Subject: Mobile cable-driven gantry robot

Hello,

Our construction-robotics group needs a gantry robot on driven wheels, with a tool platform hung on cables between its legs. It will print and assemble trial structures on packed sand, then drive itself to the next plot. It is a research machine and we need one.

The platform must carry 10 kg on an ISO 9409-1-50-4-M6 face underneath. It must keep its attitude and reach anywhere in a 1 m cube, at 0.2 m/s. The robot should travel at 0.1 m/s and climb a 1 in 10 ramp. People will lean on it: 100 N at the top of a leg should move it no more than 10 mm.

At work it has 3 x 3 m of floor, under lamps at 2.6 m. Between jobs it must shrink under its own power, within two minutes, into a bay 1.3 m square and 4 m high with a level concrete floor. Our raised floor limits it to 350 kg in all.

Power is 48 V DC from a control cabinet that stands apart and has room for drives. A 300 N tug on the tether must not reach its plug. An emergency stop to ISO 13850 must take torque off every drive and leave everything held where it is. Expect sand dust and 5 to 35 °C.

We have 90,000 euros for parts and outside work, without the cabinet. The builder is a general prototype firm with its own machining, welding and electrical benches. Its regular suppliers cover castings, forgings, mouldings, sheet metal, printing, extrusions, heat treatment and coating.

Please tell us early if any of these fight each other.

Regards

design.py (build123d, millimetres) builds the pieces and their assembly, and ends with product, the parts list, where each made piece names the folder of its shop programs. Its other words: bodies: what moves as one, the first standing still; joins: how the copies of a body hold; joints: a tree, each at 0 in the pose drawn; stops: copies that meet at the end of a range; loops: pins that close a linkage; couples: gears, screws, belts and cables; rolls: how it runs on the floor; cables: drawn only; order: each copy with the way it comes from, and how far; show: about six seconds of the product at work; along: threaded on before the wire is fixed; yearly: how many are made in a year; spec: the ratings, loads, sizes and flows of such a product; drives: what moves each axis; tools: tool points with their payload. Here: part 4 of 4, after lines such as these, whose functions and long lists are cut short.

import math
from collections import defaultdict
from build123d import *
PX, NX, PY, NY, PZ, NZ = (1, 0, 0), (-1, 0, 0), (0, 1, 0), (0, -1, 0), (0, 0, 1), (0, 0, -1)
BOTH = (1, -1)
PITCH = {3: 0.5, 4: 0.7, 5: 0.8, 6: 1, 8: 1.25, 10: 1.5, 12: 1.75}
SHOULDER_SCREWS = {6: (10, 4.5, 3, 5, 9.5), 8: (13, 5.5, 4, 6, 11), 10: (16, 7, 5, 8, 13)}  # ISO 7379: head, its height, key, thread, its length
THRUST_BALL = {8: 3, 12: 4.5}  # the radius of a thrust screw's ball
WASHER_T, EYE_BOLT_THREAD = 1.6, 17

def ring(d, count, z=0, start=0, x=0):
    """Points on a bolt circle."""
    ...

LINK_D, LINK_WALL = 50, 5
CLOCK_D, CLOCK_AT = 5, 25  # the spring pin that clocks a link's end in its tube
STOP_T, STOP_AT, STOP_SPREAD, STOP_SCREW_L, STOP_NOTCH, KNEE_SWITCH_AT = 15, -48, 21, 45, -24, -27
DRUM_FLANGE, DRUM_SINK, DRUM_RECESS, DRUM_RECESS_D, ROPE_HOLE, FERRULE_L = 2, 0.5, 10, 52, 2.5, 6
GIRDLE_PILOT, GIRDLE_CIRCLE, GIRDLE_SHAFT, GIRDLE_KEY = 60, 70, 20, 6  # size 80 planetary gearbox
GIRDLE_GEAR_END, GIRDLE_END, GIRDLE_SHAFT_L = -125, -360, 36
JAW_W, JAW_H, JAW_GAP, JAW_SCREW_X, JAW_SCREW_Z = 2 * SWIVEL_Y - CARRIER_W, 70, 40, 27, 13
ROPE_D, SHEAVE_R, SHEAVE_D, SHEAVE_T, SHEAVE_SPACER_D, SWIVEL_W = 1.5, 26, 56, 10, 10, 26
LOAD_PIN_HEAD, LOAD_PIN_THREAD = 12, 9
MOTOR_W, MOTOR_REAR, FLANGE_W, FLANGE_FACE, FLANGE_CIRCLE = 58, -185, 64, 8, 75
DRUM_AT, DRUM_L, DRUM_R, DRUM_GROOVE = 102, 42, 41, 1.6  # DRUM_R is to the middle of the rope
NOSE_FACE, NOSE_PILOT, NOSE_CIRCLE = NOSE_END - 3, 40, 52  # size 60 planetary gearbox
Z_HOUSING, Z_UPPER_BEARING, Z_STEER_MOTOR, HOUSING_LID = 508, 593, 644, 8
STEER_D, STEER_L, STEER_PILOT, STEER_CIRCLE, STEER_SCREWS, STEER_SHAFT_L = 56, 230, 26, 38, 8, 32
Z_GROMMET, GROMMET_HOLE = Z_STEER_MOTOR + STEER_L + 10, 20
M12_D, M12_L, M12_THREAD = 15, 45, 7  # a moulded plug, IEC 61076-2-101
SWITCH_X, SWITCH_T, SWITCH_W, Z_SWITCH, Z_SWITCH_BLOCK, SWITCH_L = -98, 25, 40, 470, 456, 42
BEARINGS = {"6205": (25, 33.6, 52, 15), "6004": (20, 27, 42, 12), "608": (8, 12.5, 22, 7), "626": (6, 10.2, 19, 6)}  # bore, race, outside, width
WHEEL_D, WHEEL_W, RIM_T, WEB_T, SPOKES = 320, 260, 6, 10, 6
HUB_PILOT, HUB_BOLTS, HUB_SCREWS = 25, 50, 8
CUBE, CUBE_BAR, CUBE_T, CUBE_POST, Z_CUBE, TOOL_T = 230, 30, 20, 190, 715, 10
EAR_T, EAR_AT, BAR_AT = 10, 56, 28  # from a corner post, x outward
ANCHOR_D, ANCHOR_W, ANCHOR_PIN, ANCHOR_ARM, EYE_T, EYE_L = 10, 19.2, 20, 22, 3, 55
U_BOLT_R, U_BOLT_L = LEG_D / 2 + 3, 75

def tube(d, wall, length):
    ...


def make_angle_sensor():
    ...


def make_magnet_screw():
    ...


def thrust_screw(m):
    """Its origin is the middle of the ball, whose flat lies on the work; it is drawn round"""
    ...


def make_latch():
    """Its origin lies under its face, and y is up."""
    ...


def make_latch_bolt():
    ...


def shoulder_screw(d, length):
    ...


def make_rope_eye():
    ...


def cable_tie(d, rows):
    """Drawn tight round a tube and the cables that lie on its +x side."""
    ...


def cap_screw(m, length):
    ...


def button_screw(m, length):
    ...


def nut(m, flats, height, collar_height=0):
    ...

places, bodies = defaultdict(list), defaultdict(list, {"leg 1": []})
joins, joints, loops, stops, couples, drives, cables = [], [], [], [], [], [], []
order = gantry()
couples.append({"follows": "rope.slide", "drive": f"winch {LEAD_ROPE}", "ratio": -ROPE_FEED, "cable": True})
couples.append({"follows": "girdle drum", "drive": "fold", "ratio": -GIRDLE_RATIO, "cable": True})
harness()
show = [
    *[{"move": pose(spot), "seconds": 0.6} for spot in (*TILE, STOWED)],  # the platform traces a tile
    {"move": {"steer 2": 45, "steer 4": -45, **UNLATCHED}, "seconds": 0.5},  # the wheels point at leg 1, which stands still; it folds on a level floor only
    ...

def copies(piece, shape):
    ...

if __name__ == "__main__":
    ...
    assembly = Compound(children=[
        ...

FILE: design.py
        *copies("Stop screw", thrust_screw(8)),  # Stop screw
        *copies("Nut M8", nut(8, 13, 6.8)),  # Nut M8
        *copies("Heel screw", thrust_screw(12)),  # Heel screw
        *copies("Thin nut M12", nut(12, 18, 6)),  # Thin nut M12
        *copies("Spring pin", tube(CLOCK_D, 1, LINK_D)),  # Spring pin
        *copies("Latch", make_latch()),  # Latch
        *copies("Latch bolt", make_latch_bolt()),  # Latch bolt
        *copies("Link tie", cable_tie(LINK_D, 2)),  # Link tie
        *copies("Lock nut M4", nut(4, 7, 3.2, 1.8)),  # Lock nut M4
        *copies("Magnet screw", make_magnet_screw()),  # Magnet screw
        *copies("Angle sensor", make_angle_sensor()),  # Angle sensor
        *copies("Rope eye", make_rope_eye()),  # Rope eye
        *copies("Shoulder screw 6x20", shoulder_screw(6, ANCHOR_PIN)),  # Shoulder screw 6x20
        *copies("Shoulder screw 10x30", shoulder_screw(ANCHOR_D, ANCHOR_PIN + EAR_T)),  # Shoulder screw 10x30
        *copies("Shoulder screw 10x40", shoulder_screw(ANCHOR_D, ANCHOR_PIN + CUBE_T)),  # Shoulder screw 10x40
        *copies("Washer M8", tube(16, 3.8, WASHER_T)),  # Washer M8
        *copies("Button screw M4x8", button_screw(4, 8)),  # Button screw M4x8
        *copies("Button screw M4x12", button_screw(4, 12)),  # Button screw M4x12
        *copies("Button screw M4x20", button_screw(4, 20)),  # Button screw M4x20
        *copies("Button screw M5x12", button_screw(5, 12)),  # Button screw M5x12
        *copies("Button screw M5x20", button_screw(5, 20)),  # Button screw M5x20
        *copies("Button screw M5x30", button_screw(5, 30)),  # Button screw M5x30
        *copies("Button screw M6x12", button_screw(6, 12)),  # Button screw M6x12
        *copies("Button screw M8x35", button_screw(8, 35)),  # Button screw M8x35
        *copies("Cap screw M3x6", cap_screw(3, 6)),  # Cap screw M3x6
        *copies("Cap screw M4x6", cap_screw(4, 6)),  # Cap screw M4x6
        *copies("Cap screw M4x16", cap_screw(4, 16)),  # Cap screw M4x16
        *copies("Cap screw M4x25", cap_screw(4, 25)),  # Cap screw M4x25
        *copies("Cap screw M5x16", cap_screw(5, 16)),  # Cap screw M5x16
        *copies("Cap screw M5x20", cap_screw(5, 20)),  # Cap screw M5x20
        *copies("Cap screw M5x75", cap_screw(5, 75)),  # Cap screw M5x75
        *copies("Cap screw M5x100", cap_screw(5, 100)),  # Cap screw M5x100
        *copies("Cap screw M6x20", cap_screw(6, 20)),  # Cap screw M6x20
        *copies("Cap screw M6x25", cap_screw(6, 25)),  # Cap screw M6x25
        *copies("Cap screw M6x30", cap_screw(6, 30)),  # Cap screw M6x30
        *copies("Cap screw M6x45", cap_screw(6, 45)),  # Cap screw M6x45
        *copies("Cap screw M6x55", cap_screw(6, 55)),  # Cap screw M6x55
        *copies("Cap screw M8x16", cap_screw(8, 16)),  # Cap screw M8x16
        *copies("Cap screw M8x25", cap_screw(8, 25)),  # Cap screw M8x25
        *copies("Cap screw M8x30", cap_screw(8, 30)),  # Cap screw M8x30
        *copies("Cap screw M8x45", cap_screw(8, 45)),  # Cap screw M8x45
        *copies("Cap screw M8x50", cap_screw(8, 50)),  # Cap screw M8x50
        *copies("Cap screw M8x70", cap_screw(8, 70)),  # Cap screw M8x70
        *copies("Cap screw M8x100", cap_screw(8, 100)),  # Cap screw M8x100
        *copies("Cap screw M8x110", cap_screw(8, 110)),  # Cap screw M8x110
        *copies("Cap screw M10x50", cap_screw(10, 50)),  # Cap screw M10x50
    ])

ALUMINIUM = "aluminium 6061-T6"


def made(folder, material=ALUMINIUM, finish="aluminium", **words):
    return {"folder": folder, "material": material, "finish": finish, **words}


def bought(name, material, finish, grams=None, **words):
    return {"bought": name, "material": material, "finish": finish, **({"grams": grams} if grams else {}), **words}


def threads(m, points, length, male=False, pitch=None):
    """Threads that run from points along z."""
    return [{"male": male, "d": m, "pitch": pitch or PITCH[m], "from": list(p), "to": [p[0], p[1], p[2] + length]} for p in points]


def shoulder(d, length):
    *_, m, thread = SHOULDER_SCREWS[d]
    return bought(f"shoulder screw ISO 7379 {d}x{length} M{m}", "steel", "blackened steel", threads=threads(m, [(0, 0, -length)], -thread, True))


WINCH_UNIT = "servo gearmotor 48 V 170 W, flange 58, with brake, multiturn encoder and size 60 planetary gearbox 25:1"
GIRDLE_UNIT = "servo gearmotor 48 V 150 W with brake, encoder and size 80 planetary gearbox 100:1"
STEERING_UNIT = "servo gearmotor 48 V 90 W, 56 mm, with CAN, brake, absolute encoder, planetary gearbox 353:1 and splined shaft"
WHEEL_UNIT = "servo gearmotor 48 V 100 W with CAN, brake, encoder and sealed size 90 flange planetary gearbox 160:1"
THRUST_BEARING = "needle thrust bearing AXK 0821 with two races AS 0821"
LATCH_UNIT = "solenoid latch 24 V 8 W, spring-locked, bolt 12 x 12, stroke 12, holding 6 kN, with bolt contact"
TENSIONER_UNIT = "wire rope tensioner 10 to 30 N, stroke 80, end stop for 2 kN, with slack-rope sensor 24 V"
ORIGIN = [(0, 0, 0)]
M12_SOCKET = {"male": False, "d": 12, "pitch": 1, "from": [-STEER_D / 2, 0, Z_GROMMET - Z_STEER_MOTOR], "to": [M12_THREAD + 1 - STEER_D / 2, 0, Z_GROMMET - Z_STEER_MOTOR]}
pieces = {
    "Diagonal tube": made("diagonal_tube"),
    "Fork": made("fork"),
    "Leg tube": made("leg_tube"),
    "Winch plate": made("winch_plate"),
    "Head ring": made("head_ring"),
    "Heel collar": made("heel_collar"),
    "Side collar": made("side_collar"),
    "Diagonal collar": made("diagonal_collar"),
    "Head side": made("head_side"),
    "Nut bar": made("nut_bar", "stainless steel 303", "stainless steel"),
    "Swivel carrier": made("swivel_carrier"),
    "Head front": made("head_front"),
    "Cage plate": made("cage_plate"),
    "Girdle drum": made("girdle_drum"),
    "Drum journal": made("drum_journal", "stainless steel 303", "stainless steel"),
    "Bearing flange": made("bearing_flange"),
    "Girdle shroud": made("girdle_shroud", "PA12", "#8c8e90 plastic"),
    "Drum washer": made("drum_washer", "stainless steel 303", "stainless steel"),
    "Keeper": made("keeper"),
    "Cage column": made("cage_column"),
    "Swivel jaw": made("swivel_jaw", "PA12", "#6b6e72 plastic"),
    "Swivel arm": made("swivel_arm", "PA12", "#6b6e72 plastic"),
    "Sheave spacer": made("sheave_spacer"),
    "Rope sheave": made("rope_sheave", finish="dark grey anodised aluminium"),
    "Winch bracket": made("winch_bracket", "PA12", "#8c8e90 plastic"),
    "Drum shroud": made("drum_shroud", "PA12", "#8c8e90 plastic"),
    "Left drum": made("left_drum", finish="grey anodised aluminium"),
    "Right drum": made("right_drum", finish="grey anodised aluminium"),
    "Steering housing": made("steering_housing"),
    "Steering spindle": made("steering_spindle", "alloy steel 42CrMo4", "blackened steel"),
    "Bearing retainer": made("bearing_retainer"),
    "Seal sleeve": made("seal_sleeve", "stainless steel 303", "stainless steel"),
    "Steering block": made("steering_block"),
    "Hanger": made("hanger"),
    "Lower leaf": made("lower_leaf", "alloy steel 42CrMo4", "blackened steel"),
    "Wheel rim": made("wheel_rim"),
    "Rim ring": made("rim_ring"),
    "Wheel web": made("wheel_web"),
    "Lower block": made("lower_block"),
    "Upper block": made("upper_block"),
    "Upper leaf": made("upper_leaf", "alloy steel 42CrMo4", "blackened steel"),
    "Leaf clamp": made("leaf_clamp"),
    "Stack spacer": made("stack_spacer"),
    "Hanger spacer": made("hanger_spacer"),
    "Switch block": made("switch_block"),
    "Box": made("box", "aluminium 5052-H32", "#c9cbc6 paint"),
    "Board": made("board", "FR4", "green"),
    "Leg saddle": made("leg_saddle"),
    "Box lid": made("box_lid", "aluminium 5052-H32", "#c9cbc6 paint"),
    "Socket panel": made("socket_panel"),
    "Hub": made("hub"),
    "Hinge pin": made("hinge_pin", "stainless steel 303", "stainless steel"),
    "Hinge cap": made("hinge_cap", "acetal (POM)", "black plastic"),
    "Outrigger arm": made("outrigger_arm"),
    "Axle spacer": made("axle_spacer"),
    "Girdle sheave": made("girdle_sheave"),
    "Hitch block": made("hitch_block"),
    "Hub stop": made("hub_stop"),
    "Long tube": made("long_tube"),
    "Knee lug": made("knee_lug"),
    "Short tube": made("short_tube"),
    "Knee fork": made("knee_fork"),
    "Post pin": made("post_pin", "alloy steel 42CrMo4", "blackened steel"),
    "Knee pin": made("knee_pin", "stainless steel 303", "stainless steel"),
    "Saddle half": made("saddle_half", "PA12", "white plastic"),
    "Knee guard": made("knee_guard", "acetal (POM)", "black plastic"),
    "Knee stop": made("knee_stop"),
    "Latch hook": made("latch_hook", "alloy steel 42CrMo4", "blackened steel"),
    "Post": made("post"),
    "Post bush": made("post_bush", "acetal (POM)", "black plastic"),
    "Loop holder": made("loop_holder", "PA12", "white plastic"),
    "Platform frame": made("platform_frame"),
    "Tool plate": made("tool_plate"),
    "Platform post": made("platform_post"),
    "Anchor ear": made("anchor_ear"),
    "Anchor swivel": made("anchor_swivel", "PA12", "#6b6e72 plastic"),
    "Winch motor": bought(WINCH_UNIT, "steel", "black paint", 2300, threads=threads(5, ring(FLANGE_CIRCLE, 4, FLANGE_FACE, 45), -12)),
    "Winch output housing": bought(WINCH_UNIT, "aluminium", "aluminium", 300, threads=threads(5, ring(NOSE_CIRCLE, 4, NOSE_FACE, 45), -10)),
    "Winch shaft": bought(WINCH_UNIT, "steel", "steel", 90, threads=threads(5, [(0, 0, DRUM_L - DRUM_RECESS - 1)], -12.5)),
    "Servo plug": bought(WINCH_UNIT, "zinc", "nickel", 60),  # the cable's screw-on plug, listed with its motor
    "Girdle gearbox": bought(GIRDLE_UNIT, "steel", "aluminium", 2600, threads=threads(6, ring(GIRDLE_CIRCLE, 4, 0, 45), -13)),
    "Girdle motor": bought(GIRDLE_UNIT, "steel", "black paint", 2000),
    "Girdle shaft": bought(GIRDLE_UNIT, "steel", "steel", 260, threads=threads(6, [(0, 0, GIRDLE_SHAFT_L)], -15)),
    "Steering motor": bought(STEERING_UNIT, "steel", "black paint", 2500, threads=[*threads(4, ring(STEER_CIRCLE, STEER_SCREWS), 10), M12_SOCKET]),
    "Steering shaft": bought(STEERING_UNIT, "steel", "steel", 70),
    "Steering plug": bought("moulded hybrid plug M12x1, 48 V 8 A", "PA6", "black plastic", 20, threads=threads(12, ORIGIN, -M12_THREAD, True, 1)),
    "Wheel motor": bought(WHEEL_UNIT, "steel", "black paint", 3800),
    "Wheel flange": bought(WHEEL_UNIT, "steel", "steel", 480, threads=threads(6, ring(HUB_BOLTS, HUB_SCREWS, WEB_T / 2), 13)),
    "Spindle key": bought("parallel key DIN 6885 A 8x7x36", "steel", "steel"),
    "Shaft seal": bought("radial shaft seal 32x45x7", "rubber NBR", "black rubber"),
    "Thrust cage": bought(THRUST_BEARING, "steel", "steel"),
    "Thrust race": bought(THRUST_BEARING, "steel", "steel"),
    "Proximity switch": bought("inductive proximity sensor M8x1, 24 V, 3 mm on all metals", "stainless steel", "nickel", 12, threads=threads(8, [(0, 0, SWITCH_L)], -SWITCH_L, True, 1)),
    "Switch nut": {"bought": "ISO4035 M8x1"},
    "Angle sensor": bought("magnetic absolute angle sensor, 58 mm, 24 V, CAN, with two switch inputs and an output of 0.5 A", "aluminium", "grey paint", 130),
    "Magnet screw": bought("encoder magnet in a hexagon carrier M6", "stainless steel", "stainless steel", threads=threads(6, ORIGIN, -12, True)),
    **{name: bought(f"thrust screw M{m}x{STOP_SCREW_L} with a flattened ball", "steel", "blackened steel", threads=threads(m, [(0, 0, STOP_SCREW_L - THRUST_BALL[m])], THRUST_BALL[m] + 2 - STOP_SCREW_L, True))
       for name, m in (("Stop screw", 8), ("Heel screw", 12))},
    "Latch": bought(LATCH_UNIT, "steel", "black paint", 380),
    "Latch bolt": bought(LATCH_UNIT, "steel", "steel", 55),
    "Tensioner": bought(TENSIONER_UNIT, "stainless steel", "stainless steel", 190),
    "Tensioner rod": bought(TENSIONER_UNIT, "stainless steel", "stainless steel", 65),
    "Load pin": bought("load pin 6 x 26, 1 kN, 24 V, with CAN amplifier in its plug", "stainless steel", "black paint", 25, threads=threads(6, [(0, 0, 1 - SWIVEL_W)], -1 - LOAD_PIN_THREAD, True)),
    "Eye bolt": bought("eye bolt DIN 580 M10", "stainless steel", "stainless steel", threads=threads(10, ORIGIN, -EYE_BOLT_THREAD, True)),
    "Spring pin": bought("slotted pin ISO 8752 5x50", "stainless steel", "stainless steel"),
    **{f"Shoulder screw {d}x{length}": shoulder(d, length) for d, length in ((8, JAW_H), (ANCHOR_D, ANCHOR_PIN + EAR_T), (ANCHOR_D, ANCHOR_PIN + CUBE_T), (6, ANCHOR_PIN))},
    "Rope eye": bought("swage eye terminal for wire rope 1.5, hole 6.2", "stainless steel", "stainless steel"),
    "Ferrule": bought("swaged stop sleeve for wire rope 1.5 to 2", "copper", "copper"),
    "U-bolt": bought("U-bolt M6 for tube 70", "stainless steel", "stainless steel", threads=threads(6, [(s * U_BOLT_R, 0, U_BOLT_L - 30) for s in BOTH], 30, True)),
    "Lead clip": bought("P-clip for a lead of 5, screw M5", "stainless steel", "stainless steel"),
    "Leg junction": bought("sealed M12 power and CAN junction box, 9 ports, 48 V 8 A, with a CAN node for two PNP sensor inputs", "aluminium", "aluminium", 260),
    "Tilt sensor": bought("sealed two-axis tilt sensor 24 V with CAN, accurate to 0.1 degrees", "aluminium", "grey paint", 100),
    "Tether socket": bought("heavy-duty modular connector in a surface housing with 11 glands M16, 48 V 100 A in all", "aluminium", "grey paint", 1100),  # contacts of 10 A for each servo and 40 A for the feed
    "Controller": bought("embedded controller 24 V 10 W with CAN and Ethernet", "aluminium", "black paint", 350),
    "Converter": bought("DC/DC converter 48 V to 24 V 120 W with input fuse", "aluminium", "aluminium", 250),
    "Contactor": bought("safety contactor 48 V 25 A, two channels, coil 24 V", "PA6", "grey plastic", 300),
    "Stop button": bought("emergency stop button 22 mm, two break contacts 24 V 3 A", "PA6", "red plastic", 45, threads=threads(22, ORIGIN, -14, True, 1)),
    "Button nut": bought("ring nut M22x1", "PA6", "black plastic", threads=threads(22, ORIGIN, 6, False, 1)),
    "Gland": {"bought": "GLAND M16"},
    "Gland nut": bought("gland lock nut M16x1.5", "PA6", "black plastic", threads=threads(16, ORIGIN, 5, False, 1.5)),
    "Grommet": bought("push-in cable grommet for a hole of 20, bore 14.5", "rubber", "black rubber"),
    "Leg plug": bought("soft ribbed plug for tube 70x5", "TPE", "grey plastic"),
    "Leg tie": bought("cable tie 4.8 x 300", "PA6", "black plastic", flexible=True),
    "Bundle tie": bought("cable tie 4.8 x 360", "PA6", "black plastic", flexible=True),
    "Link tie": bought("cable tie 4.8 x 250", "PA6", "black plastic", flexible=True),
    "Stack tie": bought("cable tie 4.8 x 430", "PA6", "black plastic", flexible=True),
    "Large washer M6": bought("washer ISO 7093 M6", "stainless steel", "stainless steel"),
    **{f"Washer M{m}": {"bought": f"ISO7089 M{m}"} for m in (5, 8)},
    "Tie rod M5x320": {"bought": "ROD M5x320"},
    "Clinch nut": {"bought": "CLINCH M4"},
    "Standoff": {"bought": "STANDOFF M3x10"},
    **{f"Nut M{m}": {"bought": f"ISO4032 M{m}"} for m in (8, 10)},
    "Thin nut M12": {"bought": "ISO4035 M12"},
    **{f"Lock nut M{m}": {"bought": f"ISO10511 M{m}"} for m in (4, 5, 6, 8)},
    **{f"{side} ring {size}": {"bought": f"BEARING {size}"} for size in BEARINGS for side in ("Inner", "Outer")},
    **{name: {"bought": "ISO4762 " + name.split()[-1], "finish": "blackened steel"} for name in places if name.startswith("Cap screw")},
    **{name: {"bought": "ISO7380 " + name.split()[-1], "finish": "stainless steel"} for name in places if name.startswith("Button screw")},
}

product = {
    "name": "Mobile cable-driven gantry robot",
    "yearly": 1,  # a research prototype
    "pieces": pieces,
    "bodies": bodies,
    "joins": joins,
    "joints": joints,
    "loops": loops,
    "stops": stops,
    "couples": couples,
    "drives": drives,
    "rolls": {"along": PX, "wheels": [["wheel 1", "Wheel rim-1"], ["wheel 3", "Wheel rim-3"]]},  # all four roll, once wheels 2 and 4 are steered into line
    "tools": [{"on": "Tool plate-1", "at": [0, 0, Z_CUBE - TOOL_T], "payload_kg": 10}],
    # The supply and the nine servo drives stand in a cabinet of their own; its tether ends at the socket on leg 1.
    # Servo rail, 48 V, 4.5 A a motor (7.5 A peak), limited by its drive: an orange hybrid cable from the socket to each rope winch and the girdle winch carries phases, 24 V brake and encoder.
    # Motion rail, 48 V, fused at 20 A in the cabinet: black feed from the socket, contactor, board, a 7.5 A fuse a leg, orange bus cable to that leg's junction.
    # Logic rail, 24 V 5 A: converter ahead of the contactor, board, a 2 A fuse a leg; it feeds the controller, sensors, latches and the wheel and steering brakes.
    # From each junction grey leads go to the wheel motor and the steering motor (driver, brake and encoder built in, on CAN), the home switch,
    # the tilt sensor, the two load pins, on leg 1 the girdle's slack sensor, and the angle sensor on the post, which also reads the knee switch and the latch's contact and switches its solenoid.
    # The junction's own two inputs read the home switch and the slack sensor, and report them on CAN.
    # Fold interlock: while a latch is open, the wheels follow the girdle's encoder. If a wheel is 50 mm off its place, or one of these five drives trips or falls silent,
    # the controller stops all five: nearly folded, the legs would splay and bend the links before any drive reached its torque limit.
    # Unless all four latches are shut with the roof open, the five drives start only with every leg within 0.5 degrees of upright,
    # and stop if a leg leans by 1.5 degrees or its tilt sensor falls silent. The tilt sensors are zeroed with the legs plumb on a level floor.
    # A load pin reads its rope's tension; under 3 N or over 350 N all winches stop. To zero the ropes, the platform is set on the floor and each is wound in to 5 N;
    # eight lengths for six freedoms at a few hanging poses then give each rope's offset. The multiturn encoders keep it.
    # A grey Ethernet lead joins the controller to the socket. The robot carries no mains and no cells.
    # The stop button opens the contactor's coil and the cabinet's safety loop in the feed: all torque is removed, and each driver that loses its 48 V lets its brake close.
    # The operator's hand-held stop lies in the same loop, at the cabinet. Without power the latches stay locked.
    "cables": cables,
    "order": order,
    "show": show,
    "spec": {"grams": 300000, "volts": 48, "mates": [["Tool plate-1", "PCD 50"]]},
}
